Hello,

We build restaurant equipment and sell it through dealers, who set it up and look after it. They are asking for a food delivery robot in the shape of a waitress, about 1,600 mm tall, that carries dishes from the kitchen to the tables. We expect to sell 150 a year.

It carries 10 kg in all on two trays, all of it on either tray or shared. Each tray takes a serving dish of 350 x 250 mm, and the lower one takes dishes 170 mm high. Guests lift the food off themselves, so dishes should stand between 650 and 1,100 mm above the floor.

Aisles are tight: at most 700 mm wide and 850 mm long, turning round within a 1.1 m circle. It should reach 0.8 m/s in a clear aisle and stop before it touches anyone in its way. Floors are hard and level, mopped daily, with tile edges up to 1.5 mm. It follows the 30 mm magnetic tape and 125 kHz floor tags that our dealers already lay.

It needs an emergency stop to ISO 13850, which one stuck contact must not defeat. From full speed it stops within 0.6 m, with every wheel on the floor. Switched off, it stays put on a 1 in 20 ramp, yet one waiter must be able to push it aside. Spilled soup must not reach the electrics.

We want 24 V, at most 100 W when running, and five hours on a charge. It weighs under 75 kg empty and travels upright in a van with its batteries in. Dealers must reach batteries and fuses with hand tools, without dismantling the figure.

Aim for a build cost of 4,000 euros, and 50,000 euros for all tooling. We cut, bend, weld, machine, paint and do joinery. Nearby suppliers cast, forge, mould plastics and rubber, laminate glass-fibre, form sheet, print parts, extrude, wind springs and assemble electronics.

Regards

The designer's answer:

**A tall figure with its load out in front**

The dishes hang ahead of a slim body, the floor is slippery and the aisle is narrow. That decides most of the robot. I estimate 57 kg empty, but work the loads with 65, so 75 kg laden. Rolling drag at 2 % is then 75 x 9.81 x 0.02 = 15 N.

The trays could stand on a column from the base, but a column would take the place of the skirt and spoil the figure. I let the arms carry them. The shells then have to be either structure or dress. Plastic arms would creep under a standing load, so a steel frame carries the trays, and the shells hold only light things such as sensors, screen and buttons.

Rack, trays and dishes come to about 15.5 kg, or 152 N, centred 295 mm ahead of the mast. Each arm is a bent 25 x 2 mm tube with a section modulus of 770 mm3. Half the load gives 76 N x 295 mm / 770 mm3 = 29 MPa at the elbow, and less than twice that if all the dishes stand over one arm. The 40 x 40 x 2 mm mast sees 152 x 295 / 3,668 = 12 MPa. S235 steel is ample, and stiffness is the better reason for these sizes.

The upper tray stands at 1,000 mm and the lower at 728, each 430 x 310 outside and 410 x 290 inside. The forearms run under the upper tray and leave about 195 mm over the lower one. Cherry rims round plywood bottoms suit a dining room. The rack is 304 stainless, because it gets the soup and the wet cloth.

**Six wheels under a forward lean**

A steered wheel would need room to swing the long front round. Two driven wheels turn the robot on the spot about the middle of their axle. The farthest point is a tray corner, 215 mm out and 400 ahead, so it sweeps a radius of 454 mm.

A single front castor would let the tall body rock sideways. I use four castors, the front pair 242 mm ahead of the mast. With six wheels on a rigid frame, a hollow in the floor could leave a drive wheel hanging. So each drive unit sits on a trailing arm with 8 mm of travel each way. Its spring is compressed 19 mm at 6 N/mm, which is 114 N. With the unit's own weight, about 150 N stands on each tyre.

Ballast would cure the forward lean but eat into the mass limit. Two 12 V, 22 Ah lead-acid blocks, 12.6 kg together, do the job from 125 mm behind the mast. A lithium pack would cost more and give up that counterweight.

With 10 kg on the upper tray I estimate the centre of mass 49 mm ahead of the mast and 498 mm high. The trailing front castors touch the floor 212 mm ahead, and hard braking leaves about 130 N on each drive tyre. The rear castors then lift at (736 N x 0.163 m − 260 N x 0.162 m) / (75 kg x 0.498 m) = 2.1 m/s2.

**Drive and brakes**

On 120 mm wheels, 0.8 m/s is 127 rpm. A 3,000 rpm motor with a 20:1 gearhead gives 150 rpm, or 0.94 m/s; 30:1 would give only 0.63. Brushed 25 W motors are cheap and easy to drive. Each wheel has 1.47 N m rated and 2.7 peak, so the pair pushes 49 and 90 N. The coupling is rated at 5 N m.

The front castors carry about 260 N. A 75 mm wheel needs 0.29 of its load to mount a 1.5 mm edge, which is 76 N, or about 85 N with the drag of the other wheels. That is close to the peak.

The gearhead shaft shouldn't carry the wheel. A 15 mm axle runs in two 6202 bearings in a turned aluminium housing. The wheel is dished over the housing, so the tyre's middle lies within the width of the outer bearing.

Shorting the motors would slow the robot but not hold it on a ramp. Each motor therefore has a spring-applied brake of 0.1 N m on its tail. Through the gears that is 2 x 0.1 x 20 / 0.06 = 67 N. The ramp asks for 75 x 9.81 / 20 = 37 N.

The stop button has two contacts, each in series with the coil of its own relay. The relays' contacts are in series too, so either relay alone cuts the drives and drops the brakes. The drivers' capacitors fill through a resistor round the second relay. Left connected, it would still pass 24 V / 47 ohm = 0.5 A after a stop with the first relay stuck, so a third relay, on the main board, connects it only during starts. Mirror contacts bar the next start after a weld in the first two relays, and a drive voltage that comes too early does so for the third.

Two more buttons lift the brakes while both are held, so that a waiter can push the robot. A single one that stuck closed would keep the brakes lifted, and the robot would coast with dead drives. They sit 30 mm apart, which leaves the waiter a hand to push with. Either alone must do nothing, and dealers try that at each service.

**Seeing the aisle**

A magnetic sensor hangs 25 mm above the floor, with the tag reader behind it. Two wide ultrasonic sensors look out from under the lower tray, where no dish shades them. Higher up, the trays would block the view of seats. An echo at 1.3 m slows the robot to 0.3 m/s and one at 0.45 m stops it. Infrared sensors at the hands and hem and a narrow ultrasonic one in the skirt fill in.

**A dress for 150 a year**

Injection moulds for skirt and torso would swallow the tooling budget. Glass-fibre needs little tooling but hours of hand work on every shell. Thermoformed 3 mm ABS sits between them: simple tools, then routing and paint. It asks for open shapes with draft, so skirt, torso, head and arms are each split into halves with 1.5 degrees. Sintered PA12 tongues keep the torso and head seams flush. Only the ear caps, with their deep screw wells, earn a small injection mould.

The frame is laser-cut plate, bent sheet and tube, welded or bolted, and needs little tooling of its own. The chassis is 6 mm steel. Pillars carry two decks above it, one for batteries and motor drivers, one for relays and the main board.

The waist is where soup would run in. The white band rises 13.5 mm inside the torso, and sponge strips seal it to torso and skirt.

**Building it and opening it again**

Power leads of 2.5 mm2 stay in the base. A loom climbs each side of the mast to screen, buttons, arms and head, and each arm's lead has plugs at shoulder and rack. Rubber grommets guard the plate holes.

The drive units are pinned in from below, then the middle deck is drawn down on the springs. The batteries, the top deck with the lower mast on it, and the waist band follow, then the front skirt. The upper mast, arms, torso, head and rack go on next, and the back skirt after them. It carries no lead, and five screws release it and open the base from behind. A hatch over an opening of 200 x 300 mm in it reaches the battery terminals and breaker.

**Check against the brief**

- Height: met, 1,600 mm.
- Width, length: met without the contact edge, 594 mm at the hem and about 750 mm from tray to rear screw. Within 700 x 850 mm that leaves the edge 53 mm a side and about 100 mm in length; to be checked once it is chosen.
- Turning circle: met without the contact edge, 0.91 m; to be checked with it.
- Payload: arms and mast have ample strength; rack, welds and decks are to be tested under load.
- Trays: met, 410 x 290 mm inside, about 195 mm clear, dishes at 741 and 1,013 mm.
- Speed: met, 0.94 m/s at the motors' rated speed.
- Stopping: 0.94² / (2 x 67/75) = 0.49 m on the brakes alone. That leaves 0.11 m of the 0.6, or 0.11 s at this speed, for relays and brakes to drop, so it isn't shown until their delay is known. A cap at 0.8 m/s would cut the 0.49 to 0.36. Grip on wet tiles to be tested.
- Wheels on the floor: the hardest stop is (90 + 15) / 75 = 1.4 m/s2 against 2.1. Met on the estimated centre of mass; to be tested. Overloading both trays narrows the margin.
- Ramp: met, 67 N against 37.
- Tile edges: missed from rest, otherwise to be tested. Only about 5 N is to spare on paper, and the controller stops at 20 N over the running drag, which it takes for a touch; an edge asks for 85 - 15 = 70. That limit must rise for starts, once a contact edge feels touches. If the 5 N proves too little, larger front castors must bring the 85 down.
- Tape and tags: to be tested on a laid loop.
- Not touching people: missed. A rise in motor current or a stalled wheel is the only sign of a touch. A contact edge round trays and hem must therefore drop both relays. Its profile, its hold on rims and skirt and its wiring have to be worked out, and how far it has to give is to be tested, but at 0.3 m/s the brakes alone take 0.3² / (2 x 67/75) = 0.05 m. At full speed they take 0.49 m, more than any edge can give, so there the echoes must not miss anyone; that too is to be tested. Nothing looks back, so the robot only runs forward. Nothing looks sideways either, yet a turn on the spot swings the tray corners round; that calls for sensors at the sides.
- Emergency stop: met on paper for one stuck contact. In the first relay, or in the stop button ahead of its coil, the second relay still cuts drives and brakes, and the third has taken the resistor's 0.5 A away. In the second relay, ahead of its coil, or in the third, the first relay cuts both. A brake release button that sticks closed lifts nothing without the other. ISO 13850 is still to be assessed.
- Pushing aside: met by estimate, at about 20 N with 15 of it rolling drag, while the battery has some charge and the breaker is on; the push is to be measured. With a flat battery the brakes stay on, so service ends at 22 V.
- Spills: to be tested.
- Supply: 24 V, met. Motors at their rating about 71 W (2 x 25 W at 70 % efficiency), brakes 8 and electronics 17 make 96 W; short peaks go higher, to about 2 x 3.2 A x 24 V = 154 W in the motors alone. To be measured. The buyer has yet to say whether the 100 W covers peaks; if so, the drivers' current limit must fall, and the front castors grow to keep the tile edges.
- Five hours: the blocks hold 528 Wh nominal, less at this current. Full power throughout would fall short; normal running draws far less. To be tested.
- Mass: met by estimate, at 57 kg and also at the 65 used for the loads; to be weighed.
- Van: to be tested; stops and a strap hold the batteries.
- Service access: met by hatch and back skirt. Hex keys undo the ten screws of the one and the five of the other, and the fuses share the breaker's rail.
- Cost and tooling: not costed; both totals have to be worked out from suppliers' prices before release. Formed shells, lead-acid, brushed motors and laser-cut steel serve them.

The model that follows has neither the contact edge nor the side sensors yet, and that holds up its release. The limit for tile edges waits for the contact edge too, and can be set in the floor trials.

design.py (build123d, millimetres) builds the pieces and their assembly, and ends with product, the parts list, where each made piece names the folder of its shop programs. Part 1 of 4:

FILE: design.py
"""Waitress-style food delivery robot. It faces -y, its left hand is +x, and the origin lies on the floor under the mast."""

import functools
import math
from bisect import bisect
from itertools import accumulate

from build123d import *


CLEAR = {3: 3.4, 4: 4.5, 5: 5.5, 6: 6.6, 8: 9}  # clearance holes by thread
PITCH = {3: 0.5, 4: 0.7, 5: 0.8, 6: 1, 8: 1.25}
ON_FLOOR = (Align.CENTER, Align.CENTER, Align.MIN)
HANGING = (Align.CENTER, Align.CENTER, Align.MAX)
WASHER, WAVE_WASHER, SMALL_WASHER = (6.4, 18, 1.6), (4.3, 9, 0.5), (3.2, 7, 0.5)  # ISO 7093 M6, DIN 137 M4, and M3 in nylon or waved
PLATE_T, FLANGE_T, SHEET_T = 4, 6, 2  # plate that is tapped to M4, plate that is tapped M6, thin brackets

WALL, DRAFT, TOOL_DEPTH, SEAM = 3, 1.5, 12, 0.075  # each half stops short of the parting by SEAM
PAINT = 0.05  # under screw heads and ear caps
LEAN = math.tan(math.radians(DRAFT))
PARTING = {"front": Plane.XZ, "back": Plane((0, 0, 0), (-1, 0, 0), (0, 1, 0)), "side": Plane.YZ}

# Rows of upright bodies: z, half width, depth in front, depth behind, fullness in front, fullness behind
HEM_Z, SKIRT_TOP = 25, 880  # the hem flares further in front, over castors that stand under the trays
SKIRT = [(5, 297, 352, 297, 2.25, 2.1), (60, 297, 352, 297, 2.25, 2.1), (130, 289, 346, 289, 2.25, 2.1), (245, 261, 298, 258, 2.15, 2.1),
         (370, 231, 230, 225, 2.1, 2.1), (520, 195, 182, 188, 2.1, 2.1), (620, 171, 155, 164, 2.1, 2.1), (720, 151, 131, 142, 2.1, 2.1),
         (820, 133, 111, 119, 2.1, 2.1), (858, 125, 102, 108, 2.05, 2.05), (880, 118, 98, 98, 2.05, 2.05), (900, 111, 94, 90, 2.05, 2.05)]
SCOOP_W, SCOOP_H = 204, 22  # the skirt's top edge dips in front
STRIP_Z, STRIP_L, STRIP_W = 400, 240, 24  # tongues of the skirt's seams
BLOCK_Z, BLOCK_Y, BLOCK_H, BLOCK_BOSS, BLOCK_DEPTH, GLUE_GAP = 800, 14, 40, 14, 11, 0.15  # the back half's upper screws
LABEL_Z, LABEL_W, LABEL_H, LABEL_T = 378, 104, 170, 0.3
HATCH_Z, HATCH_W, HATCH_H, HATCH_R, HATCH_LAP, HATCH_GAP = 320, 200, 300, 15, 22, 1.1  # opening for batteries and breaker
GASKET_T, GASKET_W = 1.5, 6  # sponge strip round the hatch's rim, squeezed by a quarter
HEM_SENSOR_Z, HEM_SENSOR_ANGLE = 128, 20
SOCKET_X, SOCKET_Z, SOCKET_PORT, SOCKET_BACK = 60, 130, 26, 9  # the charge socket stands on the chassis, behind a port in the skirt
SOCKET_HOLE, SOCKET_W, SOCKET_FOOT, SOCKET_SCREWS = 16.5, 32, 30, (16, 21)
SEAL_T, SEAL_W, SEAL_DROP = 3, 6, 1.5  # sponge strips under the skirt's top edge and the torso's lower edge, squeezed by a quarter to a third

BAND_Z, BAND_TOP, BAND_EDGE = 848, 935, 6
BAND_LOW, BAND_HIGH = (120, 99), (101, 84)  # half axes below and above
BAND_OPENING, BAND_SCREWS, WAIST_SENSOR_Z = (140, 92), (60, 114), 888
UPSTAND = (91, 74.5, 74.8, 2.15, 2.25)  # a row without its z: the band's top rises inside the torso, which sheds spills over it
UPSTAND_TOP, UPSTAND_DRAFT, UPSTAND_ROOT = BAND_TOP + 14, 3, 1

TORSO_Z, TORSO_TOP, BACK_Y = BAND_TOP + 0.5, 1280, 87  # the flat of the back
TORSO = [(916, 96, 79, 76, 2.1, 2.1), (960, 96, 80, 84, 2.2, 2.4), (1025, 104, 88, 100, 2.4, 3), (1095, 121, 104, 108, 2.7, 3.5),
         (1150, 132, 118, 108, 2.95, 3.5), (1160, 134, 119, 108, 3, 3.5), (1170, 136, 117, 108, 2.95, 3.5),  # the crease across the chest
         (1195, 141, 108, 105, 2.8, 3.5), (1230, 138, 88, 96, 2.5, 3.2), (1255, 121, 71, 77, 2.2, 2.4),
         (1270, 88, 59, 60, 2, 2), (1280, 60, 53, 53, 2, 2), (1296, 46, 45, 45, 2, 2)]
SLEEVE_Z, SLEEVE_EDGE, SLEEVE_HOLE = 1152, 6, 40
# Rows of bent bodies: a point of the inner outline, a point of the outer outline, depth, fullness
SLEEVE = [(124, 1135, 206, 1135, 41, 2.1), (122, 1160, 209, 1165, 44, 2.1), (118, 1175, 214, 1208, 50, 2.1), (112, 1183, 204, 1242, 55, 2.1),
          (104, 1187, 175, 1257, 57, 2.1), (95, 1189, 135, 1260, 58, 2.1), (80, 1190, 90, 1260, 54, 2.1)]
SCREEN_Z, SCREEN_BEZEL, SCREEN_BODY, SCREEN_SCREWS = 1152, (186, 120), (166, 100), (174, 108)  # 7 inch panel
BUTTON_Z, BUTTON_X, STOP_HOLE, STOP_BLOCK_X, BUTTON_HOLE = 1040, 55, 22.5, 5.5, 19.5  # the stop in the middle, brake release to the left, power to the right
RELEASE_SPOTS = [(BUTTON_X, BUTTON_Z), (64, 1069)]  # two buttons in series, near enough for one hand to hold both
TORSO_SCREW_SPAN, TORSO_SCREW_Z, CHEST_Z = 72, (1005, 1075), 1150
SHIM = (6, 12, 2)  # shim rings behind the chest block, stacked 1 to 3 high until the seam just shuts
TONGUE_W, TONGUE_T = 10, 3  # tongues under the seams of torso and helmet, to each side
FLANK_TONGUE, SHOULDER_TONGUE = ((50, 140), (952, 1125)), ((132, 220), (1165, 1270))  # from and to in x, then in z
FLANK_SCREW_Y, FLANK_SCREW_Z, FINGER_W, FINGER_T = 50, (965, 1090), 20, 5  # behind the arms, where a driver reaches

ARM_X, ARM_TOP = 166, SLEEVE_Z - 0.5
ARM = [(-424, 978, -424, 971, 5, 2.2), (-418, 985, -418, 963, 18, 2.3), (-398, 990, -398, 956, 28, 2.5), (-355, 991, -355, 952, 30, 2.5),
       (-295, 991, -295, 951, 24, 2.3), (-200, 991, -200, 943, 26, 2.2), (-110, 992, -105, 936, 29, 2.2), (-58, 994, -22, 935, 29, 2.2),
       (-43, 1000, 14, 945, 29, 2.2), (-34, 1012, 30, 978, 29, 2.1), (-31, 1040, 31, 1035, 30, 2), (-32, 1110, 32, 1110, 32, 2), (-32, 1170, 32, 1170, 32, 2)]
SADDLE_Z, SADDLE_D, SADDLE_T = (1080, 1125), 58, 10

CHIN_Z = 1324
HEAD = [(1312, 42, 58, 38, 2, 2), (1324, 58, 79, 54, 2, 2), (1350, 83, 106, 82, 2.1, 2), (1385, 105, 126, 108, 2.2, 2), (1425, 119, 137, 125, 2.2, 2),
        (1470, 123, 140, 131, 2.2, 2), (1510, 118, 135, 126, 2.2, 2), (1545, 102, 117, 108, 2.1, 2), (1572, 77, 88, 82, 2, 2),
        (1590, 48, 55, 51, 2, 2), (1598, 22, 25, 24, 2, 2), (1600, 6, 7, 7, 2, 2)]
FACE_Z, FACE_W, FACE_H, FACE_R = 1472, 184, 104, 22  # opening behind the visor
VISOR_T, VISOR_GAP, VISOR_Y = 2, 0.2, -60
VISOR_MIDDLE, VISOR_ENDS, VISOR_HALF = (1384, 1543), (1425, 1523), 116  # lower and upper edge; the ends are cut square at VISOR_Y
VISOR_CORNER, VISOR_CORNER_Z = 12, (1425, 1519)  # radius and centres of the corners, seen from the side
VISOR_SCREW_Y, VISOR_SCREW_Z, VISOR_HOLE = -70, (1438, 1472, 1506), 4
EAR_X, EAR_Z, EAR_DRAFT, EAR_D, EAR_H, EAR_SCREWS, EAR_SEAT, EAR_WIRE, EAR_WALL = 114, 1470, 1, 76, 22, (24, 48), 2.5, 24, 2.5
EAR_BOSS, EAR_BOSS_HOLE, EAR_BOSS_L = 7, 7.2, 3.5  # the caps stand on the head bracket, through the helmet
HELMET_SCREWS = (34, 20)  # under each cap, two for each half
CROWN_TONGUE, JAW_TONGUE = ((-120, 120), (1530, 1610)), ((40, 120), (1340, 1400))
SPEAKER_D, SPEAKER_H, SPEAKER_DEPTH = 40, 5.5, 17
NECK_D, NECK_WALL, NECK_T, NECK_TOP, NECK_SCREWS, HEAD_SCREWS = 90, 2, PLATE_T, 1330, (114, 20), (44, 28)
NECK_LOOM_Y, FACE_LOOM, CHIN_PLATE, CHIN_PLATE_Y = 31, 55, (122, 100), -10.5
SCARF_FOLDS = [(84, -46), (82, -28), (75, -20), (77, -10), (68, -2), (70, 9), (60, 16), (62, 27), (54, 34), (54, 44)]  # radius, height
SCARF_Z, SCARF_TILT, SCARF_BIB = 1290, 12, [(-78, 1279), (-74, 1215), (-52, 1196), (20, 1226), (92, 1270), (92, 1279)]

# ---- Trays and rack
TRAY_W, TRAY_D, TRAY_Y, TRAY_Z = 430, 310, -295, (1000, 728)
RIM_T, RIM_H, END_H, END_SHOULDER, END_RAMP = 10, 26, 62, 56, 45
GRIP_L, GRIP_H, GRIP_Z = 90, 18, 36
BOTTOM_T, BOTTOM_Z, REBATE, WOOD_FIT = 6, 7, 5, 0.2
RACK_X, RACK_Y, BAR_SPAN = 250, -276, 96
BAR_W, BAR_T, BAR_L = 25, 5, 492
BAR_SLOT, THICK_WASHER = (12, 8), (6.4, 17, 3)  # 3 mm across and 1 mm along for the scatter of the welded arms, under a DIN 7349 washer
SIDE_W, SIDE_LIP, SIDE_FLANGE, SIDE_WINDOW, SIDE_WINDOW_Z = 126, 16, 28, (86, 144), 114
SIDE_H = TRAY_Z[0] - BAR_T - TRAY_Z[1]
RAIL_L, RAIL_W, RAIL_H, RAIL_X = 260, 30, 13, 219.5
HAND_SENSOR_X, HAND_SENSOR_Z, HANGER_W = 110, 974, 30
# Two wide beams from under the lower tray, where no dish shades them: their upper edges rise 10 degrees over table tops, their lower ones fall 30 over seats
RANGE_X, RANGE_DROP, RANGE_TILT = 125, 21, 10
SIDE_SCREW_Z, SIDE_GROMMET, SIDE_GROMMET_AT = 22, (8, 12, 16), 16  # a screw near each end of a rack side
CLIP_D, CLIP_W, CLIP_T, CLIP_REACH, CLIP_END = 3, 10, 1.2, 9.5, 14.5

# ---- Chassis and decks
CASTOR_H, CASTOR_HOLES, CASTOR_PT = 100, (61.5, 51.5), 2.5  # 75 mm castor, plate 77 x 67
# In a stop the rear castors lift at 2.1 m/s2 with the rated 10 kg on the upper tray, and the hardest is 1.4; with 10 kg on each tray they lift at 1.55, and the hardest is 1.25.
FRONT_CASTOR, REAR_CASTOR, AXLE_Y = (116, -242), (158, 157), -50  # the sprung drive wheels stand under the laden robot's centre of mass
CHASSIS_Z, CHASSIS_TOP, CHASSIS_SIZE, CHASSIS_Y = CASTOR_H, CASTOR_H + FLANGE_T, (608, 540), -26
DRIVE_SLOT, DRIVE_SLOT_Y = (464, 124), AXLE_Y + 4  # each drive unit drops out through it when its pin is drawn
CHASSIS_WINDOW, CHASSIS_WINDOW_Y = (116, 60), -246  # lightens the plate between the front castors
MIDDLE_Z, MIDDLE_SIZE, MIDDLE_R, MIDDLE_Y = 170, (366, 430), 100, 25
MIDDLE_TOP = MIDDLE_Z + PLATE_T
DECK_Z, DECK_SIZE = 385, (280, 300)
DECK_TOP = DECK_Z + PLATE_T
PILLAR_D, PILLAR_THREAD, LOWER_PILLARS, UPPER_PILLARS = 16, 16, (310, 230, (0, -10)), (240, 250)  # spans, and the middle
TAB_Z, TAB_W, TAB_T, TAB_LEAN, TAB_FOOT, TAB_HOLE, TAB_PAD, CLINCH_HOLE = 85, 30, 3, 4.8, 56, 42, 2, 8.7
GROMMET_HOLE, GROMMET_BORE, GROMMET_LIP = 20, 15, 22
CHASSIS_GROMMETS, MIDDLE_GROMMETS, DECK_GROMMETS = [(0, -190)], [(0, -5), (0, -172), (0, -75)], [(100, 45), (-100, 45), (112, -85), (-112, -85), (-120, 80)]

# ---- Drive unit; stations run along the axle from the gearhead's face
TRACK, WHEEL_D, WHEEL_W, GEAR_X = 420, 120, 32, 138
AXLE_Z = WHEEL_D / 2
GEAR_SQUARE, GEAR_L, GEAR_OFFSET, GEAR_PCD, GEAR_PILOT = 80, 42, 15, 94, 34  # 80 mm gearhead flange, four M5
MOTOR_D, MOTOR_L, ENCODER_D, ENCODER_L, MOTOR_SHAFT_D, MOTOR_SHAFT_L = 64, 58, 40, 12, 10, 25
BRAKE_D, BRAKE_L = 46, 22  # spring-applied, 0.1 N m on the motor's tail
COUPLING_AT, COUPLING_D, COUPLING_L, COUPLING_HUB, FLAT = 13, 25, 30, 10, 1
AXLE_AT, AXLE_END, AXLE_D, STUB_D, STUB_PLAY, COLLAR_D, COLLAR_L, AXLE_THREAD = 31, 98, 15, 12, 0.02, 19, 3, 14
BEARING_AT, BEARING_D, BEARING_W, BEARING_SEAT, AXLE_SEAT = 47, 35, 11, 35.01, 15.005  # 6202: the turning ring is tight on a k5 shaft, the standing ring slides in an H7 bore
SPACER_L, INNER_SPACER = 6, (15.5, 20)  # bore and diameter
HUB_AT, HUB_L = BEARING_AT + 2 * BEARING_W + SPACER_L, 24
SEAT_END = HUB_AT - 0.5  # from here on the wheel slides
WHEEL_WASHER_D = 24  # an end plate that spans the hub's bore and clamps hub, inner rings and spacer to the collar
KEY_AT, KEY_W, KEY_L, KEY_DEPTH = 88, 5, 16, 3  # DIN 6885 A
HOUSING_END, HOUSING_D, HOUSING_NOSE, HOUSING_STEP, HOUSING_BORE, HOUSING_PCD, HOUSING_THREAD, SPIGOT_L = 80, 58, 46, 24, 29, 48, 10, 1.5
SET_SCREW_AT, KEY_HOLE = (COUPLING_AT + COUPLING_HUB / 2, COUPLING_AT + COUPLING_L - COUPLING_HUB / 2), 8  # a key reaches both hubs through the housing
CIRCLIP_AT, CIRCLIP_GROOVE, CIRCLIP_SLOT = HUB_AT + 0.2, 37, 1.6  # DIN 472
PIVOT_Y, PIVOT_Z, PIVOT_AT, PIVOT_EAR = -100, -14, 18, 16  # from the axle: both arms trail from low pivots, so that braking leaves each tyre 130 N
PIVOT_L, PIVOT_D, PIVOT_BAR, BUSH_D, BUSH_GRIP, BUSH_L, PIN_D, PIN_PLAY, PIN_HEAD = 64, 20, 25, 14, 0.06, 12, 12, 0.05, (16, 3)
PIN_GROOVE, PIN_SLOT, PIN_TIP = 11.5, 1.1, 3  # DIN 471
SUPPORT_W, SUPPORT_SCREWS, COUNTERSINK = 75, 46, 9.2
SEAT_Z, SEAT_W, SEAT_L, SPRING_AT = 54, 52, 48, 28
SPRING_D, SPRING_WIRE, SPRING_COILS, SPRING_FREE = 30, 3, 7, 75  # 6 N/mm, 114 N as fitted: 150 N on each tyre with the unit's own weight
SPRING_L = MIDDLE_Z - AXLE_Z - SEAT_Z
GUIDE_D, GUIDE_L, BUFFER_D, BUFFER_H = 20, 12, 20, 8
TAIL_Y, TAIL_AT, NOSE_Y, STOP_FACE = -132, 17, 88, (20, 14)  # buffers under the chassis: a pad bent out of the tail ends the droop, the nose the bump
SWING = 4.6  # degrees each way: 8 mm at the wheel

# ---- Mast and arm tubes
MAST, MAST_WALL, MAST_R, SHOULDER_WALL, SHOULDER_R = 40, 2, 4, 4, 6
FOOT_SIZE, FOOT_SCREWS = 126, 100
MAST_Z, WAIST_Z = DECK_TOP + FLANGE_T, UPSTAND_TOP - WALL
WAIST_SIZE, WAIST_R, WAIST_FLANGE, WAIST_SCREWS, LOOM_X = (152, 132), 60, 84, 62, 57
SHOULDER_Z, SHOULDER_PLATE, SHOULDER_SCREWS = 1200, (60, 72), (42, 54)
TUBE_D, TUBE_WALL, TUBE_BEND, TUBE_Z, TUBE_TOP, TUBE_END, TUBE_WIRE_Y, TUBE_WIRE = 25, 2, 50, 971, 1236, -350, -180, 8
WIRE_SLEEVE_Z, WIRE_SLEEVE_L, WIRE_SLEEVE_D = 991.3, 12, 8.4
SHOULDER_L = 2 * (ARM_X - TUBE_D / 2 - 2 * FLANGE_T)
POST_D, POST_L, POST_THREAD, POST_PLAY = 12, 31.3, 14, 0.2  # each post stands on the bottom of the tube's bore
POST_TOP = TRAY_Z[0] - BAR_T - WASHER[2]
DOWEL_D, DOWEL_L, DOWEL_HOLE, DOWEL_SPAN = 5, 35, 5.1, 56  # two through tube and flange set the arm for welding, and then on the shoulder, outside the bar's weld
BRACKET_SIZE, BACK_STANDOFF = (96, 24), 60
HEAD_PLATE_Y, HEAD_PLATE_H, HEAD_STEM, HEAD_FOOT, HEAD_TAB = -26, 64, 80, 26, 22

# ---- Electrics
BATTERY, BATTERY_Y, BATTERY_X, TERMINAL = (77, 181, 167), 125, 38.5, (24, 76)
POLE_D, POLE_H, BOOT_GRIP, BOOT_WALL, BOOT_NECK = 12, 12, 0.4, 1.5, 8
STRAP_W, STRAP_FOOT, STRAP_SCREW, PAD_T, PAD_GAP = 30, 26, 97, 6, 4  # the foam is squeezed by a third
STRAP_X = BATTERY[0] + PAD_GAP
STOP_L, STOP_H, STOP_W, STOP_SCREWS = 140, 16, 24, 100
BOARD_T, STANDOFF_L, FACE_STANDOFF = 1.6, 10, 50
MAIN_AT, MAIN_SIZE, MAIN_CORNERS, MAIN_MIDDLE = (0, -108), (180, 76), (170, 66), (28, -8)
DRIVER_X, DRIVER_Y, DRIVER_SIZE, DRIVER_HOLES = 62, -68, (76, 60), (66, 50)
FACE_SIZE, FACE_HOLES = (150, 70), (136, 48)
MODULE_X, MODULE_Y, MODULE_SIZE, MODULE_HOLES = 105, -20, (32, 56), 46
CONVERTER_X, CONVERTER_Y, CONVERTER_HOLES = 65, -140, 62
DIN_Y, DIN_L, DIN_SCREWS, DIN_H = 110, 200, 184, 7.5  # EN 60715 rail, 35 x 7.5
DIODE_X, CHARGE_X, LOGIC_X, BRAKE_FUSE_X, FUSE_X, BREAKER_X = 82, 73, 64, 55, 41, 20
RELAY_X, RELAY_POLE, RESISTOR_X, BUS_FUSE_X, EARTH_X = (-2, -26), 7, -45, -56, -71  # a relay has the motors' contact in its middle, the brakes' at +x, coil and mirror contact at -x
TAPE_Y, TAPE_SIZE, TAPE_Z, TAPE_SCREWS, TAPE_FOOT = -320, (170, 18, 40), 25, 70, 16
READER_Y, READER_SIZE, READER_HOLES, READER_STANDOFF = -140, (70, 70, 20), 84, 50
SENSOR_D, SENSOR_HOLE, SENSOR_L, SENSOR_NUT = 18, 18.5, 38, 4  # M18 x 1 barrels
SENSOR_PORT, WEDGE_D, WEDGE_T, WEDGE_ANGLE = 19.5, 26, 3.5, 9.5  # a wedge on each side of a sloping shell aims its sensor level
HEM_RISE, WAIST_RISE = 0.3, 0.65  # a flat wedge stands off the hollow side of a shell
LINK_SIZE, LINK_X = (10, 28, 8), 100  # in-line plugs of the rack's leads, at the rack and at the shoulder
RAIL_UNIT_L, TERMINAL_Z, TIE_Z = 80, 44, (560, 780, 1110)
SCREEN_T, SCREEN_DEPTH = 4, 26
# Plugs of the boards, from each board's middle
MAIN_PLUGS = {"voice": (69, 28), "face": (55, 28), "waist": (40, 28), "left hand": (22, 28), "relay": (1, 28), "right hand": (-20, 28), "charge": (-36, 28), "stop": (-49, 28),
              "screen": (-65, 28), "left drive": (64, -28), "hem": (42, -28), "supply": (22, -28), "radio": (-20, -28), "floor": (-40, -28), "right drive": (-63, -28)}
DRIVER_PLUGS = {"supply": (13, 21), "motor": (-13, 21), "signal": (-13, -23), "encoder": (13, -23)}
FACE_PLUG, MODULE_PLUG = (0, -29), -14
FACE_Y = HEAD_PLATE_Y - PLATE_T - FACE_STANDOFF


# ---- Sculpted bodies. The shells are cut from one skin, and so share the robot's origin.

def even(rows, count):
    """Rows at even steps, on curves that pass through the given ones and never overshoot them."""
    steps = [(math.dist(a[:2], b[:2]) + math.dist(a[2:4], b[2:4])) / 2 for a, b in zip(rows, rows[1:])]
    rates = [[(v - u) / h for u, v in zip(a, b)] for a, b, h in zip(rows, rows[1:], steps)]
    slopes = [rates[0], *([2 * p * q / (p + q) if p * q > 0 else 0 for p, q in zip(a, b)] for a, b in zip(rates, rates[1:])), rates[-1]]
    marks, out = [0, *accumulate(steps)], []
    for i in range(count):
        s = marks[-1] * i / (count - 1)
        k = min(bisect(marks, s), len(steps)) - 1
        t, h = (s - marks[k]) / steps[k], steps[k]
        out.append([(1 + 2 * t) * (1 - t) ** 2 * a + t * (1 - t) ** 2 * h * p + t * t * (3 - 2 * t) * b + t * t * (t - 1) * h * q for a, b, p, q in zip(rows[k], rows[k + 1], slopes[k], slopes[k + 1])])
    return out


def arch(u0, v0, u1, v1, high, n):
    """Thirteen evenly spaced points of a half section that stands on the parting plane. n: 2 an ellipse, 3 full."""
    middle, half = Vector(u0 + u1, v0 + v1) / 2, Vector(u1 - u0, v1 - v0) / 2
    turns = [k * math.pi / 200 for k in range(201)]
    rises = [high * math.sin(t) ** (2 / n) if 0 < k < 200 else 0 for k, t in enumerate(turns)]
    fine = [middle - half * (1 - LEAN * r / half.length) * math.copysign(abs(math.cos(t)) ** (2 / n), math.cos(t)) + Vector(0, 0, r) for t, r in zip(turns, rises)]
    run = [0, *accumulate((b - a).length for a, b in zip(fine, fine[1:]))]
    spots = [(bisect(run, s := run[-1] * k / 12) - 1, s) for k in range(1, 12)]
    return [fine[0], *(fine[i] + (fine[i + 1] - fine[i]) * ((s - run[i]) / (run[i + 1] - run[i])) for i, s in spots), fine[-1]]


def flanks(points):
    """The ways in which a half section leaves and meets the parting plane, with their draft."""
    across = points[-1] - points[0]
    return [Vector(across.X, across.Y).normalized() * LEAN + Vector(0, 0, way) for way in (1, -1)]


@functools.cache
def half_body(rows, side, inset=0, count=30):
    """Half of a sculpted body, lofted over its parting plane. With inset: the room inside a wall, which runs on below the parting as the forming tool does."""
    arches, wires = [arch(*row) for row in even(rows, count)], []
    for i, points in enumerate(arches):
        before, after = arches[max(i - 1, 0)], arches[min(i + 1, count - 1)]
        ways = [flanks(points)[0], *(b - a for a, b in zip(points, points[2:])), flanks(points)[1]]
        points = [p - way.cross(b - a).normalized() * inset for p, way, a, b in zip(points, ways, before, after)]
        if i in (0, count - 1):
            flat = (points[-1] - points[0]).cross(Vector(0, 0, 1)).normalized()
            points = [p - flat * (p - points[0]).dot(flat) for p in points]
        up, down = flanks(points)
        step = sum((b - a).length for a, b in zip(points, points[1:])) / 12
        corners = [points[-1], points[0]]
        if inset:
            points[0], points[-1] = points[0] - up * (0.5 + points[0].Z), points[-1] + down * (0.5 + points[-1].Z)
            corners = [points[-1], points[-1] + down * TOOL_DEPTH, points[0] - up * TOOL_DEPTH, points[0]]
        crown = Edge.make_spline(points, [up * step, down * step], parameters=list(range(13)), scale=False)
        wires.append(PARTING[side] * Wire([crown, *(Edge.make_line(a, b) for a, b in zip(corners, corners[1:]))]))
    return Solid.make_loft(wires)


def upright(table, side, inset=0):
    behind = side == "back"
    return half_body(tuple((-r[1], r[0], r[1], r[0], r[2 + behind], r[4 + behind]) for r in table), side, inset)


def skirt_body(side, inset=0):
    return upright(SKIRT, side, inset)


@functools.cache
def torso_body(side, inset=0):
    """Bodice and both sleeves; the back is cut flat for the screen."""
    pull = PARTING[side].z_dir
    sleeve = half_body(tuple(SLEEVE), side, inset, 20).split(Plane((0, 0, SLEEVE_Z + inset), z_dir=Vector(0, 0, 1) - pull * LEAN))
    hem = sleeve.faces().sort_by(Axis.Z)[0].edges().sort_by(lambda edge: edge.center().dot(pull))[1:]
    sleeve = sleeve.fillet(SLEEVE_EDGE - inset, hem)
    whole = upright(TORSO, side, inset).fuse(sleeve, sleeve.mirror(Plane.YZ))
    return whole.split(Plane.XZ.offset(inset - BACK_Y)) if side == "back" else whole


@functools.cache
def head_body(side, inset=0):
    """The helmet, with a flat for each ear cap."""
    whole = upright(HEAD, side, inset)
    for hand in (-1, 1):
        whole = whole.split(Plane((hand * (EAR_X - inset), 0, 0), z_dir=Vector(-hand, 0, 0) - PARTING[side].z_dir * math.tan(math.radians(EAR_DRAFT))))
    return whole


def arm_body(inset=0):
    return half_body(tuple(ARM), "side", inset, 48)


@functools.cache
def cone_body(inset=0):
    """An oval cone with a flat top. With inset: its room, which runs on below the edge."""
    with BuildPart() as band:
        for z in (BAND_Z - TOOL_DEPTH * bool(inset), BAND_TOP - inset):
            rise = (z - BAND_Z) / (BAND_TOP - BAND_Z)
            with BuildSketch(Plane.XY.offset(z)):
                Ellipse(*(low + (high - low) * rise - inset for low, high in zip(BAND_LOW, BAND_HIGH)))
        loft()
        fillet(band.edges().sort_by(Axis.Z)[-1], BAND_EDGE - inset)
    return band.part


def upstand_section(z, inset):
    """The section of the torso's lower edge, less the room for the seal and the draft."""
    half, front, back, full_front, full_back = UPSTAND
    less = inset + (z - BAND_TOP) * math.tan(math.radians(UPSTAND_DRAFT))
    points = [(-way * p.X, way * p.Z, z) for way, deep, full in ((-1, front, full_front), (1, back, full_back)) for p in arch(less - half, 0, half - less, 0, deep - less, full)[:-1]]
    return Wire([Edge.make_spline(points, periodic=True, parameters=list(range(len(points) + 1)))])


@functools.cache
def band_body(inset=0):
    """The cone with its upstand, which is lofted in three: the cove at its root, its wall, and its round edge."""
    cove, edge, turns = UPSTAND_ROOT + inset, BAND_EDGE - inset, [math.radians(a) for a in (0, 25, 50, 75)]
    low, high = BAND_TOP - inset + cove * math.sin(turns[-1]), UPSTAND_TOP - inset - edge * math.sin(turns[-1])
    root = [upstand_section(low - cove * math.sin(a), inset - cove * (1 - math.cos(a))) for a in turns]
    rim = [upstand_section(high + edge * math.sin(a), inset + edge * (1 - math.cos(a))) for a in turns]
    with BuildPart() as band:
        add(cone_body(inset))
        for sections in (root[::-1], [root[0], rim[0]], rim):
            add(Solid.make_loft(sections))
    return band.part


# ---- Places and small features


def grid(span_x, span_y, at=(0, 0)):
    return [(at[0] + i * span_x / 2, at[1] + k * span_y / 2) for i in (-1, 1) for k in (-1, 1)]


def pair(x, y=0):
    return [(x, y), (-x, y)]


def facing(at, way):
    """A place whose z points along way, with x level."""
    level = Vector(0, 0, 1).cross(Vector(way))
    return Plane(at, level if level.length > 1e-6 else (1, 0, 0), way).location


def on_skin(body, inside, way):
    """Where a line from inside leaves a body, with z square to its skin."""
    point, normal = max(body.find_intersection_points(Axis(inside, way)), key=lambda hit: hit[0].dot(Vector(way)))
    return facing(point, normal)


def bearing_from_front(angle):
    return Vector(0, -1, 0).rotate(Axis.Z, angle)


def holes(places, d, depth=4 * FLANGE_T):
    """Round cutters that reach as far to each side of their places."""
    return [Location(place) * Solid.make_cylinder(d / 2, depth, Plane.XY.offset(-depth / 2)) for place in places]


def between(z0, z1):
    return Solid.make_box(1000, 1000, z1 - z0, Plane((-500, -500, z0)))


def bent_section(plane, t, *points):
    """The section of sheet that is bent along a centre line, with an inside radius of one thickness."""
    line = [Vector(p) for p in points]
    normals = [Vector(a.Y - b.Y, b.X - a.X).normalized() for a, b in zip(line, line[1:])]
    mitres = [(a + b) / (1 + a.dot(b)) * t / 2 for a, b in zip(normals[:1] + normals, normals + normals[-1:])]
    face = Face(Wire.make_polygon([p - m for p, m in zip(line, mitres)] + [p + m for p, m in zip(line, mitres)][::-1]))
    for point, mitre, a, b in zip(line[1:], mitres[1:], normals, normals[1:]):
        inward = mitre * math.copysign(1, a.cross(b).Z)
        for corner, radius in ((point + inward, t), (point - inward, 2 * t)):
            face = face.fillet_2d(radius, [face.vertices().sort_by_distance(corner)[0]])
    return plane * face


def turned(*profile):
    """A solid of revolution about z from its corners (diameter, z)."""
    return Solid.revolve(Face(Wire.make_polygon([(d / 2, 0, z) for d, z in profile])), 360, Axis.Z)


def flat_plate(size, t, radius, *patterns):
    """A plate with round corners, on z = 0; each pattern is a hole's diameter and its places."""
    with BuildPart() as plate:
        with BuildSketch():
            RectangleRounded(*size, radius)
            for d, places in patterns:
                with Locations(*places):
                    Circle(d / 2, mode=Mode.SUBTRACT)
        extrude(amount=t)
    return plate.part


@functools.cache
def tab_places():
    """Six skirt tabs: each place lies level with the chassis' top, over the middle of the leg's outer face, with x pointing outward."""
    places = []
    for angle in range(0, 360, 60):
        way = bearing_from_front(angle)
        skin = Plane(on_skin(skirt_body("front" if way.Y < 0 else "back"), (0, 0, TAB_Z), way))
        level = Vector(skin.z_dir.X, skin.z_dir.Y).normalized()
        spot = skin.origin - level * (WALL + TAB_PAD) / math.cos(math.radians(TAB_LEAN))
        places.append(Plane((spot.X, spot.Y, CHASSIS_TOP), level, (0, 0, 1)).location)
    return places


TAB_LEG = Pos(0, 0, TAB_Z - CHASSIS_TOP) * Rot(0, 90 - TAB_LEAN, 0)  # the screw's place on a tab's leg


@functools.cache
def hem_sensor_places():
    """The ultrasonic sensor in the middle, then an infrared sensor to each side."""
    return [on_skin(skirt_body("front"), (0, 0, HEM_SENSOR_Z), bearing_from_front(a)) for a in (0, HEM_SENSOR_ANGLE, -HEM_SENSOR_ANGLE)]


@functools.cache
def wedge_places():
    """The flat faces of the outer and of the inner wedges: middle of the hem, waist, left and right of the hem."""
    middle, *sides = hem_sensor_places()
    levels = [skin * Pos(0, 0, -WALL / 2) * Rot(WEDGE_ANGLE, 0, 0) for skin in (middle, waist_sensor_place(), *sides)]
    reach = lambda rise: (WALL / 2 + rise) / math.cos(math.radians(WEDGE_ANGLE)) + WEDGE_T
    return lifted(levels, reach(0)), [level * FLIP * Pos(0, 0, reach(rise)) for level, rise in zip(levels, (HEM_RISE, WAIST_RISE, HEM_RISE, HEM_RISE))]


@functools.cache
def socket_port():
    return on_skin(skirt_body("back"), (SOCKET_X, 0, SOCKET_Z), (0, 1, 0))


def socket_place():
    """On the outer face of the socket's bracket, which stands upright."""
    port = Plane(socket_port())
    return facing(port.origin, (port.z_dir.X, port.z_dir.Y, 0)) * Pos(0, 0, -SOCKET_BACK)


SOCKET_FEET = [Pos(x, CHASSIS_TOP + SHEET_T - SOCKET_Z, -z) * Rot(-90, 0, 0) for x, z in pair(SOCKET_SCREWS[0] / 2, SOCKET_SCREWS[1])]  # the screws' places on the bracket


@functools.cache
def hatch_places():
    """Four screws down each side of the hatch, and one in the middle of its upper and lower edge."""
    x, z = (HATCH_W + HATCH_LAP) / 2, (HATCH_H + HATCH_LAP) / 2
    spots = [(i * x, k * z / 3) for i in (-1, 1) for k in (-3, -1, 1, 3)] + [(0, -z), (0, z)]
    return [on_skin(skirt_body("back"), (u, 1, HATCH_Z + v), (0, 1, 0)) for u, v in spots]


@functools.cache
def seam_places():
    """The upper screw of the skirt's back half, left and right."""
    return [on_skin(skirt_body("back"), (0, BLOCK_Y, BLOCK_Z), (hand, 0, 0)) for hand in (1, -1)]


@functools.cache
def flank_places():
    """The screws that hold the torso's back half to the tongues of the front half: two left, two right."""
    return [on_skin(upright(TORSO, "back"), (0, FLANK_SCREW_Y, z), (hand, 0, 0)) for hand in (1, -1) for z in FLANK_SCREW_Z]


@functools.cache
def visor_places():
    return [on_skin(head_body("front"), (0, VISOR_SCREW_Y, z), (hand, 0, 0)) for hand in (1, -1) for z in VISOR_SCREW_Z]


@functools.cache
def waist_sensor_place():
    return on_skin(cone_body(), (0, 0, WAIST_SENSOR_Z), (0, -1, 0))


def range_places():
    """The range sensors, left and right, on the outer faces of their hangers."""
    return [hanger * RANGE_FACE for hanger in RANGE_HANGERS]


def strip_places():
    """Each strip lies along the straight part of a seam, touching each half with one edge."""
    edge = lambda side, y, z: on_skin(skirt_body(side, WALL), (0, y * STRIP_W / 2, STRIP_Z + z * STRIP_L / 2), (1, 0, 0)).position
    across, along = edge("back", 1, 0) - edge("front", -1, 0), edge("front", -1, 1) - edge("front", -1, -1)
    left = (edge("front", -1, 0) + across / 2, across, along.cross(across))
    return [Plane(*((hand * v.X, v.Y, v.Z) for v in left)).offset(0.04).location for hand in (1, -1)]


EARS = [facing((hand * (EAR_X + PAINT), 0, EAR_Z), (hand, 0, 0)) for hand in (1, -1)]
BAR_Y = (RACK_Y - BAR_SPAN / 2, RACK_Y + BAR_SPAN / 2)
RANGE_HANGERS = [Pos(x, BAR_Y[0] - BAR_W / 2, TRAY_Z[1] - BAR_T) for x, _ in pair(RANGE_X)]
DRIVES = [Pos(x, AXLE_Y, AXLE_Z) for x, _ in pair(GEAR_X)]  # left, right: mirror images, with both motors behind the axle
GEAR_SCREWS = grid(GEAR_PCD / math.sqrt(2), GEAR_PCD / math.sqrt(2), (GEAR_OFFSET, 0))  # y, z
HOUSING_SCREWS = grid(HOUSING_PCD / math.sqrt(2), HOUSING_PCD / math.sqrt(2))
SUPPORT_HOLES = [(hand * (GEAR_X + PIVOT_AT + k * SUPPORT_SCREWS / 2), AXLE_Y + PIVOT_Y) for hand in (1, -1) for k in (-1, 1)]
CASTORS = pair(*FRONT_CASTOR) + pair(*REAR_CASTOR)
CASTOR_SCREWS = [hole for at in CASTORS for hole in grid(*CASTOR_HOLES, at)]
SPRINGS = pair(GEAR_X + SPRING_AT, AXLE_Y)
TAPE_BACK = TAPE_Y + TAPE_SIZE[1] / 2
STOP_Y = [BATTERY_Y + way * (BATTERY[1] / 2 + 0.5) for way in (1, -1)]
STOP_HOLES = [hole for y, way in zip(STOP_Y, (1, -1)) for hole in pair(STOP_SCREWS / 2, y + way * (STOP_W - 9))]
DRIVER_POSTS = [hole for at in pair(DRIVER_X, DRIVER_Y) for hole in grid(*DRIVER_HOLES, at)]
CONVERTER_SCREWS = [(x + k * CONVERTER_HOLES / 2, y) for x, y in pair(CONVERTER_X, CONVERTER_Y) for k in (-1, 1)]
MAIN_HOLES = grid(*MAIN_CORNERS) + pair(*MAIN_MIDDLE)
DECK_POSTS = [(MAIN_AT[0] + x, MAIN_AT[1] + y) for x, y in MAIN_HOLES] + grid(2 * MODULE_X, MODULE_HOLES, (0, MODULE_Y))


# ---- Shells


def scoop_outline():
    with BuildSketch() as scoop:
        with BuildLine():
            edge = ThreePointArc((-SCOOP_W / 2, SKIRT_TOP + 1), (0, SKIRT_TOP - SCOOP_H), (SCOOP_W / 2, SKIRT_TOP + 1))
            Line(edge @ 1, edge @ 0)
        make_face()
    return scoop.sketch


def hatch_opening():
    return Pos(0, HATCH_Z) * RectangleRounded(HATCH_W, HATCH_H, HATCH_R)


def face_opening():
    return Pos(0, FACE_Z) * RectangleRounded(FACE_W, FACE_H, FACE_R)


def screen_opening():
    return Pos(0, SCREEN_Z) * RectangleRounded(SCREEN_BODY[0] + 1, SCREEN_BODY[1] + 1, 6)


def band_opening():
    return RectangleRounded(*BAND_OPENING, 10)


def visor_outline():
    """The lower edge sags more than the upper edge rises."""
    with BuildSketch() as visor:
        with BuildLine():
            low, high = (ThreePointArc((-VISOR_HALF, end), (0, middle), (VISOR_HALF, end)) for middle, end in zip(VISOR_MIDDLE, VISOR_ENDS))
            Line(low @ 0, high @ 0)
            Line(low @ 1, high @ 1)
        make_face()
    return visor.sketch


def visor_side():
    """The visor's end with its round corners, seen from the side; it runs out above and below the visor's edges."""
    (low, high), r = VISOR_CORNER_Z, VISOR_CORNER
    with BuildSketch() as side:
        with Locations((VISOR_Y, (low + high) / 2)):
            RectangleRounded(200, high - low + 2 * r, r, align=(Align.MAX, Align.CENTER))
        with Locations((VISOR_Y - r, (low + high) / 2)):
            Rectangle(200, 200, align=(Align.MAX, Align.CENTER))
    return side.sketch


def skirt_holes(side):
    """Diameters and places of what is drilled in a skirt half."""
    screws = [tab * TAB_LEG * Pos(0, 0, TAB_PAD + WALL) for tab in tab_places() if (tab.position.Y < 0) == (side == "front")]
    if side == "front":
        return [(CLEAR[6], screws), (SENSOR_PORT, hem_sensor_places())]
    return [(CLEAR[6], screws), (CLEAR[4], seam_places()), (6, hatch_places()), (SOCKET_PORT, [socket_port()])]


def torso_holes(side):
    sleeves = [(SLEEVE_HOLE, [facing((x, 0, SLEEVE_Z), (0, 0, -1)) for x in (ARM_X, -ARM_X)])]
    back = lambda spots: [facing((x, BACK_Y, z), (0, 1, 0)) for x, z in spots]
    if side == "front":
        return sleeves
    return sleeves + [(CLEAR[6], back([spot for z in TORSO_SCREW_Z for spot in pair(TORSO_SCREW_SPAN / 2, z)])), (CLEAR[3], back(grid(*SCREEN_SCREWS, (0, SCREEN_Z)))),
                      (STOP_HOLE, back([(0, BUTTON_Z)])), (BUTTON_HOLE, back([*RELEASE_SPOTS, (-BUTTON_X, BUTTON_Z)])), (CLEAR[4], flank_places())]


def head_holes(side):
    own = lambda places: [place for place in places if (place.position.Y < 0) == (side == "front")]
    return [(EAR_BOSS_HOLE, own(spread(EARS, grid(*EAR_SCREWS)))), (EAR_WIRE, EARS), (CLEAR[3], own(visor_places() + spread(EARS, grid(*HELMET_SCREWS))))]


def arm_holes():
    top = TRAY_Z[0] - 2 * BAR_T
    return [(POST_D + 1, [Pos(0, y, top) for y in BAR_Y]), (TUBE_WIRE, [Pos(0, TUBE_WIRE_Y, top)])]


def band_holes():
    return [(CLEAR[4], [Pos(x, y, UPSTAND_TOP) for x, y in grid(*BAND_SCREWS)]), (SENSOR_PORT, [waist_sensor_place()])]


def formed_shell(skin, room, heights, plane, openings, drilled):
    """A skin less its room, trimmed to two heights and at the seam, with routed openings and drilled holes."""
    with BuildPart() as shell:
        add(skin)
        add(between(*heights), mode=Mode.INTERSECT)
        add(room, mode=Mode.SUBTRACT)
        split(bisect_by=plane.offset(SEAM))
        for opening in openings:
            extrude(plane * opening, 2000, plane.z_dir, mode=Mode.SUBTRACT)
        for d, places in drilled:
            add(holes(places, d, 4 * WALL), mode=Mode.SUBTRACT)
    return shell.part


def make_skirt_front():
    return formed_shell(skirt_body("front"), skirt_body("front", WALL), (HEM_Z, SKIRT_TOP), PARTING["front"], [scoop_outline()], skirt_holes("front"))


def make_skirt_back():
    return formed_shell(skirt_body("back"), skirt_body("back", WALL), (HEM_Z, SKIRT_TOP), PARTING["back"], [hatch_opening()], skirt_holes("back"))


def make_torso_front():
    return formed_shell(torso_body("front"), torso_body("front", WALL), (TORSO_Z, TORSO_TOP), PARTING["front"], [], torso_holes("front"))


def make_torso_back():
    return formed_shell(torso_body("back"), torso_body("back", WALL), (TORSO_Z, TORSO_TOP), PARTING["back"], [screen_opening()], torso_holes("back"))


def make_head_front():
    return formed_shell(head_body("front"), head_body("front", WALL), (CHIN_Z, HEAD[-1][0] + 1), PARTING["front"], [face_opening()], head_holes("front"))


def make_head_back():
    return formed_shell(head_body("back"), head_body("back", WALL), (CHIN_Z, HEAD[-1][0] + 1), PARTING["back"], [], head_holes("back"))


def make_waist_band():
    return formed_shell(band_body(), band_body(WALL), (BAND_Z - 1, UPSTAND_TOP + 1), Plane.XY, [band_opening()], band_holes())


@functools.cache
def make_arm_half_left():
    """The half toward +x, on both arms."""
    return formed_shell(arm_body(), arm_body(WALL), (BAND_Z, ARM_TOP), PARTING["side"], [], arm_holes())


def make_arm_half_right():
    with BuildPart() as half:
        add(make_arm_half_left())
        mirror(about=Plane.YZ, mode=Mode.REPLACE)
    return half.part


def make_visor():
    outline = PARTING["front"].offset(-VISOR_Y) * visor_outline()
    with BuildPart() as visor:
        extrude(outline, 100, (0, -1, 0))
        extrude(PARTING["side"] * visor_side(), 2 * VISOR_HALF, both=True, mode=Mode.INTERSECT)
        add(upright(HEAD, "front", -VISOR_GAP - VISOR_T), mode=Mode.INTERSECT)
        add(upright(HEAD, "front", -VISOR_GAP), mode=Mode.SUBTRACT)
        add(holes(visor_places(), VISOR_HOLE, 4 * WALL), mode=Mode.SUBTRACT)  # wide, as acrylic moves
    return visor.part


def skirt_patch(side, z, size, gap, t, drilled=(), rim=0):
    """A rectangle that lies on the skirt, or only its rim."""
    with BuildPart() as patch:
        with BuildSketch(PARTING[side].offset(100)):
            with Locations((0, z)):
                Rectangle(*size)
                if rim:
                    Rectangle(size[0] - 2 * rim, size[1] - 2 * rim, mode=Mode.SUBTRACT)
        extrude(amount=250)
        add(skirt_body(side, -gap - t), mode=Mode.INTERSECT)
        add(skirt_body(side, -gap), mode=Mode.SUBTRACT)
        for d, places in drilled:
            add(holes(places, d), mode=Mode.SUBTRACT)
    return patch.part


HATCH_SIZE = (HATCH_W + 2 * HATCH_LAP, HATCH_H + 2 * HATCH_LAP)


def make_hatch():
    return skirt_patch("back", HATCH_Z, HATCH_SIZE, HATCH_GAP, WALL, [(CLEAR[5], hatch_places())])


def make_hatch_seal():
    """As it is stuck under the hatch's rim, outside the screws, before they draw the hatch down on the flanges of their nuts."""
    return skirt_patch("back", HATCH_Z, HATCH_SIZE, HATCH_GAP - GASKET_T, GASKET_T - PAINT, rim=GASKET_W)


def make_seam_strip():
    return flat_plate((STRIP_W, STRIP_L), WALL, 3)


@functools.cache
def make_seam_block_left():
    """A bridge over the seam: its pad is bonded into the front half, and its boss takes the back half's screw."""
    seat = Plane(seam_places()[0]).offset(-WALL)
    root = facing((seat.origin.X, 0, BLOCK_Z), (seat.z_dir.X, 0, seat.z_dir.Z)) * Pos(0, 0, -BLOCK_DEPTH)
    with BuildPart() as block:
        add(root * flat_plate((2 * BLOCK_Y + 24, BLOCK_H), BLOCK_DEPTH - 4, 4))
        add(root * Pos(-BLOCK_Y, 0, 1) * flat_plate((20, BLOCK_H - 4), 2 * BLOCK_DEPTH, 3) & skirt_body("front", WALL + GLUE_GAP))
        add(holes([seat.location], BLOCK_BOSS, BLOCK_DEPTH)[0] & skirt_body("back", WALL + PAINT))
        add(holes([seat.location], 5, 3 * BLOCK_DEPTH), mode=Mode.SUBTRACT)  # heat-set insert
    return block.part


def make_seam_block_right():
    with BuildPart() as block:
        add(make_seam_block_left())
        mirror(about=Plane.YZ, mode=Mode.REPLACE)
    return block.part


def seam_tongue(body, side, span):
    """A strip that lies under both sides of a seam: it is bonded into one half, and holds the other flush. body gives a half's room at an inset."""
    (x0, x1), (z0, z1) = span
    with BuildPart() as tongue:
        with BuildSketch(Plane.XZ):
            Polygon((x0, z0), (x1, z0), (x1, z1), (x0, z1), align=None)
        extrude(amount=TONGUE_W, dir=PARTING[side].z_dir)
        add(body(WALL + GLUE_GAP), mode=Mode.INTERSECT)
        add(body(WALL + GLUE_GAP + TONGUE_T), mode=Mode.SUBTRACT)
        mirror(about=Plane.XZ)
    return tongue.part


@functools.cache
def make_flank_tongue_left():
    """Two fingers reach into the back half, each with a boss for a screw."""
    (x0, x1), sunk = FLANK_TONGUE[0], WALL + TONGUE_T / 2
    tongue, seats = seam_tongue(lambda inset: upright(TORSO, "front", inset), "front", FLANK_TONGUE), lifted(flank_places()[:2], -WALL)
    with BuildPart() as flank:
        with Locations(*[(x0, -TONGUE_W / 2, z) for z in FLANK_SCREW_Z]):
            Box(x1 - x0, FLANK_SCREW_Y + TONGUE_W / 2 + FINGER_W / 2, FINGER_W, align=(Align.MIN, Align.MIN, Align.CENTER))
        add(upright(TORSO, "back", sunk), mode=Mode.INTERSECT)
        add(upright(TORSO, "back", sunk + FINGER_T), mode=Mode.SUBTRACT)
        add(tongue)
        add([boss & upright(TORSO, "back", WALL + PAINT) for boss in holes(seats, BLOCK_BOSS, 2 * BLOCK_DEPTH)])
        add(holes(seats, 5, 3 * BLOCK_DEPTH), mode=Mode.SUBTRACT)  # heat-set inserts
    return flank.part


def make_flank_tongue_right():
    with BuildPart() as flank:
        add(make_flank_tongue_left())
        mirror(about=Plane.YZ, mode=Mode.REPLACE)
    return flank.part


def make_shoulder_tongue():
    return seam_tongue(lambda inset: half_body(tuple(SLEEVE), "front", inset, 20), "front", SHOULDER_TONGUE)


def make_crown_tongue():
    return seam_tongue(lambda inset: upright(HEAD, "back", inset), "back", CROWN_TONGUE)


def make_jaw_tongue():
    return seam_tongue(lambda inset: upright(HEAD, "back", inset), "back", JAW_TONGUE)


def make_waist_seal():
    """As it is stuck on the band, before the skirt squeezes it: it follows the skirt's top edge, and keeps spills from the electrics."""
    def under_edge(drop):
        scoop = Solid.extrude(PARTING["front"] * Pos(0, -drop) * scoop_outline().face(), (0, -200, 0))
        return between(BAND_Z, SKIRT_TOP - drop) - scoop

    above_seal, below_seal = under_edge(SEAL_DROP), under_edge(SEAL_DROP + SEAL_W)
    with BuildPart() as seal:
        add(cone_body(-SEAL_T))
        add(above_seal, mode=Mode.INTERSECT)
        add([below_seal, cone_body()], mode=Mode.SUBTRACT)
    return seal.part


def make_torso_seal():
    """As it is stuck round the upstand, before the torso's halves close on it."""
    low = BAND_TOP + SEAL_DROP
    with BuildPart() as seal:
        for inset, mode in ((-SEAL_T, Mode.ADD), (-PAINT, Mode.SUBTRACT)):
            add(Solid.make_loft([upstand_section(z, inset) for z in (low, low + SEAL_W)]), mode=mode)
    return seal.part


def make_sensor_wedge():
    """The flat face lies on z = 0, and the thick side toward +y."""
    with BuildPart() as wedge:
        Cylinder(WEDGE_D / 2, 2 * WEDGE_T, align=HANGING)
        Hole(SENSOR_HOLE / 2)
        split(bisect_by=Plane.XY.offset(-WEDGE_T).rotated((-WEDGE_ANGLE, 0, 0)))
    return wedge.part


def make_arm_saddle():
    """Half a rubber ring between the arm's tube and its shell."""
    with BuildPart() as saddle:
        with BuildSketch():
            Circle(SADDLE_D / 2)
            Circle(TUBE_D / 2, mode=Mode.SUBTRACT)
            split(bisect_by=Plane.YZ)
        extrude(amount=SADDLE_T)
    return saddle.part

def make_chest_block():
    """Two posts and a web behind a pad that is bonded into the chest."""
    root = Plane((0, -MAST / 2 - PLATE_T - SHIM[2], CHEST_Z), (1, 0, 0), (0, -1, 0))
    with BuildPart() as block:
        with BuildSketch(root):
            Rectangle(TORSO_SCREW_SPAN, 4)
            with Locations(*pair(TORSO_SCREW_SPAN / 2)):
                Circle(8)
        extrude(amount=110)
        with BuildSketch(root.offset(81)):
            RectangleRounded(TORSO_SCREW_SPAN + 24, 32, 8)
        extrude(amount=20)
        add(upright(TORSO, "front", WALL + GLUE_GAP), mode=Mode.INTERSECT)
        add(holes([root.location * Pos(*spot) for spot in pair(TORSO_SCREW_SPAN / 2)], 7, 32), mode=Mode.SUBTRACT)  # heat-set inserts
    return block.part


def make_neck_foot():
    with BuildPart() as foot:
        with BuildSketch():
            Circle(NECK_D / 2 + 4)
            RectangleRounded(NECK_SCREWS[0] + 16, MAST, 8)
            with Locations(*grid(*NECK_SCREWS)):
                Circle(CLEAR[4] / 2, mode=Mode.SUBTRACT)
            with Locations((0, NECK_LOOM_Y)):
                Circle(GROMMET_HOLE / 2, mode=Mode.SUBTRACT)
        extrude(amount=NECK_T)
    return foot.part


NECK_Z = SHOULDER_Z + MAST / 2 + NECK_T
NECK_L = NECK_TOP - NECK_T - NECK_Z


def make_neck_tube():
    return make_ring(NECK_D - 2 * NECK_WALL, NECK_D, NECK_L)


def make_chin_plate():
    """It shuts the helmet's underside and carries the head bracket."""
    with BuildPart() as plate:
        with BuildSketch():
            with Locations((0, CHIN_PLATE_Y)):
                SlotOverall(*CHIN_PLATE, rotation=90)
            Circle(GROMMET_HOLE / 2, mode=Mode.SUBTRACT)
            with Locations(*grid(*HEAD_SCREWS)):
                Circle(2, mode=Mode.SUBTRACT)
        extrude(amount=NECK_T)
    return plate.part


def ear_room():
    """The hollow of an ear cap, round its screw wells and the rim for the loudspeaker."""
    with BuildPart() as room:
        Cone(EAR_D / 2 - EAR_WALL, EAR_D / 2 - EAR_WALL - 1.8, EAR_H - EAR_WALL, align=ON_FLOOR)
        fillet(room.edges().sort_by(Axis.Z)[-1], 6 - EAR_WALL)
        with Locations(*grid(*EAR_SCREWS)):
            Cone(5, 5.6, EAR_H - 1, align=ON_FLOOR, mode=Mode.SUBTRACT)
        add(turned((SPEAKER_D - 4, EAR_H - 1), (SPEAKER_D - 3.7, SPEAKER_DEPTH), (SPEAKER_D - 1.3, SPEAKER_DEPTH), (SPEAKER_D - 1, EAR_H - 1)), mode=Mode.SUBTRACT)
        fillet([edge for edge in room.edges().group_by(Axis.Z)[-1] if edge.is_closed], 0.6)
    return room.part


def make_ear_cap():
    """A flat cap with a rounded edge and sound holes."""
    with BuildPart() as cap:
        add(turned((0, 0), (EAR_D, 0), (EAR_D, 1), (EAR_D - 4, EAR_H), (0, EAR_H)))
        fillet(cap.edges().sort_by(Axis.Z)[-1], 6)
        add(ear_room(), mode=Mode.SUBTRACT)
        with Locations(*grid(*EAR_SCREWS)):
            Cone(EAR_BOSS / 2 - 0.1, EAR_BOSS / 2, EAR_BOSS_L, align=HANGING)
            add(turned((0, -EAR_BOSS_L), (CLEAR[3] - 0.2, -EAR_BOSS_L), (CLEAR[3], EAR_SEAT), (6.4, EAR_SEAT), (7.4, EAR_H + 1), (0, EAR_H + 1)), mode=Mode.SUBTRACT)
        with Locations((0, 0, EAR_H)):
            Hole(1.25)
            for radius, count in ((7, 6), (14, 12)):
                with PolarLocations(radius, count):
                    Hole(1.25)
    return cap.part


def make_head_bracket():
    """A T of sheet: the foot and both ear tabs are bent back. Its origin is the top of the neck."""
    ear, y, t = EAR_Z - NECK_TOP, HEAD_PLATE_Y - PLATE_T / 2, PLATE_T
    x = EAR_X + PAINT - EAR_BOSS_L - t / 2
    with BuildPart() as bracket:
        extrude(bent_section(Plane.YZ, t, (HEAD_FOOT, t / 2), (y, t / 2), (y, ear)), HEAD_STEM / 2, both=True)
        extrude(bent_section(Plane.XY.offset(ear), t, (-x, HEAD_TAB), (-x, y), (x, y), (x, HEAD_TAB)), HEAD_PLATE_H / 2, both=True)
        add(holes(grid(*HEAD_SCREWS), CLEAR[4]) + holes([(0, 0)], GROMMET_LIP + 4), mode=Mode.SUBTRACT)
        plate = facing((0, y, ear), (0, -1, 0))
        add(holes([plate * Pos(*spot) for spot in grid(*FACE_HOLES)], 3) + holes([plate * Pos(0, -FACE_LOOM)], GROMMET_HOLE), mode=Mode.SUBTRACT)
        for side in (Pos(0, 0, -NECK_TOP) * place for place in EARS):
            add(holes([side * Pos(*spot) for spot in grid(*EAR_SCREWS) + grid(*HELMET_SCREWS)], 3) + holes([side], GROMMET_HOLE), mode=Mode.SUBTRACT)
    return bracket.part


# ---- Trays and rack


def end_rim_outline():
    """Raised between two ramps, with a hand slot, and a notch below that sits on the rail."""
    half, notch = TRAY_D / 2 - RIM_T + REBATE, RAIL_L / 2 + 0.5
    with BuildSketch() as outline:
        with BuildLine():
            side = [(half - END_RAMP, END_SHOULDER), (half - REBATE, RIM_H), (half, RIM_H), (half, 0), (notch + SHEET_T, 0), (notch, SHEET_T)]
            Polyline(*side, *[(-x, y) for x, y in side[::-1]])
            ThreePointArc((END_RAMP - half, END_SHOULDER), (0, END_H), (half - END_RAMP, END_SHOULDER))
        make_face()
        corner = lambda x, y: [v for v in outline.vertices() if math.dist((abs(v.X), v.Y), (x, y)) < 0.01]
        fillet(corner(*side[0]), 25)
        fillet(corner(*side[1]) + corner(*side[5]), 3.5)
        with Locations((0, GRIP_Z)):
            SlotOverall(GRIP_L, GRIP_H, mode=Mode.SUBTRACT)
    return outline.sketch


def bottom_groove():
    return Solid.make_box(2 * TRAY_W, BOTTOM_T + WOOD_FIT, REBATE, Plane((-TRAY_W, BOTTOM_Z, RIM_T - REBATE)))


def make_end_rim():
    """Lying on its outer face, with y up in the tray."""
    outline = end_rim_outline()
    with BuildPart() as rim:
        extrude(outline, RIM_T, (0, 0, 1))
        add(bottom_groove(), mode=Mode.SUBTRACT)
    return rim.part


def make_long_rim():
    with BuildPart() as rim:
        Box(TRAY_W, RIM_H, RIM_T, align=(Align.CENTER, Align.MIN, Align.MIN))
        add(bottom_groove(), mode=Mode.SUBTRACT)
        with Locations(*[(x, RIM_H / 2, RIM_T) for x in (TRAY_W / 2, -TRAY_W / 2)]):
            Box(2 * RIM_T, RIM_H, 2 * REBATE, mode=Mode.SUBTRACT)  # rebates for the end rims
    return rim.part


def make_tray_bottom():
    less = 2 * (RIM_T - REBATE + WOOD_FIT)
    return flat_plate((TRAY_W - less, TRAY_D - less), BOTTOM_T, 2)


SIDE_SCREWS, SIDE_HOLE = [(0, SIDE_H - SIDE_SCREW_Z), (0, SIDE_SCREW_Z)], Pos(0, 0, SIDE_GROMMET_AT) * Rot(90, 0, 0)


def make_rack_side():
    """A shallow pan with a window, and a hole for the range sensor's lead in its lower flange. The outer face lies on z = 0, the lower edge on y = 0."""
    t = SHEET_T
    edge, top = SIDE_W / 2 - t / 2, SIDE_H - t / 2
    with BuildPart() as side:
        lips = bent_section(Plane.XZ.offset(-SIDE_H / 2), t, (-edge, SIDE_LIP), (-edge, t / 2), (edge, t / 2), (edge, SIDE_LIP))
        extrude(lips, SIDE_H / 2 - 3 * t, both=True)
        flanges = bent_section(Plane.YZ, t, (t / 2, SIDE_FLANGE), (t / 2, t / 2), (top, t / 2), (top, SIDE_FLANGE))
        extrude(flanges, SIDE_W / 2 - 3 * t, both=True)
        with BuildSketch():
            with Locations((0, SIDE_WINDOW_Z)):
                RectangleRounded(*SIDE_WINDOW, 5)
            with Locations(*SIDE_SCREWS):
                Circle(CLEAR[4] / 2)
        extrude(amount=t, mode=Mode.SUBTRACT)
        add(holes([SIDE_HOLE], SIDE_GROMMET[1]), mode=Mode.SUBTRACT)
    return side.part


def make_upper_bar():
    with BuildPart() as bar:
        with BuildSketch():
            RectangleRounded(BAR_L, BAR_W, 3)
            with Locations(*pair(ARM_X)):
                SlotOverall(*BAR_SLOT, mode=Mode.SUBTRACT)
        extrude(amount=BAR_T)
    return bar.part


def make_lower_bar():
    return flat_plate((BAR_L, BAR_W), BAR_T, 3)
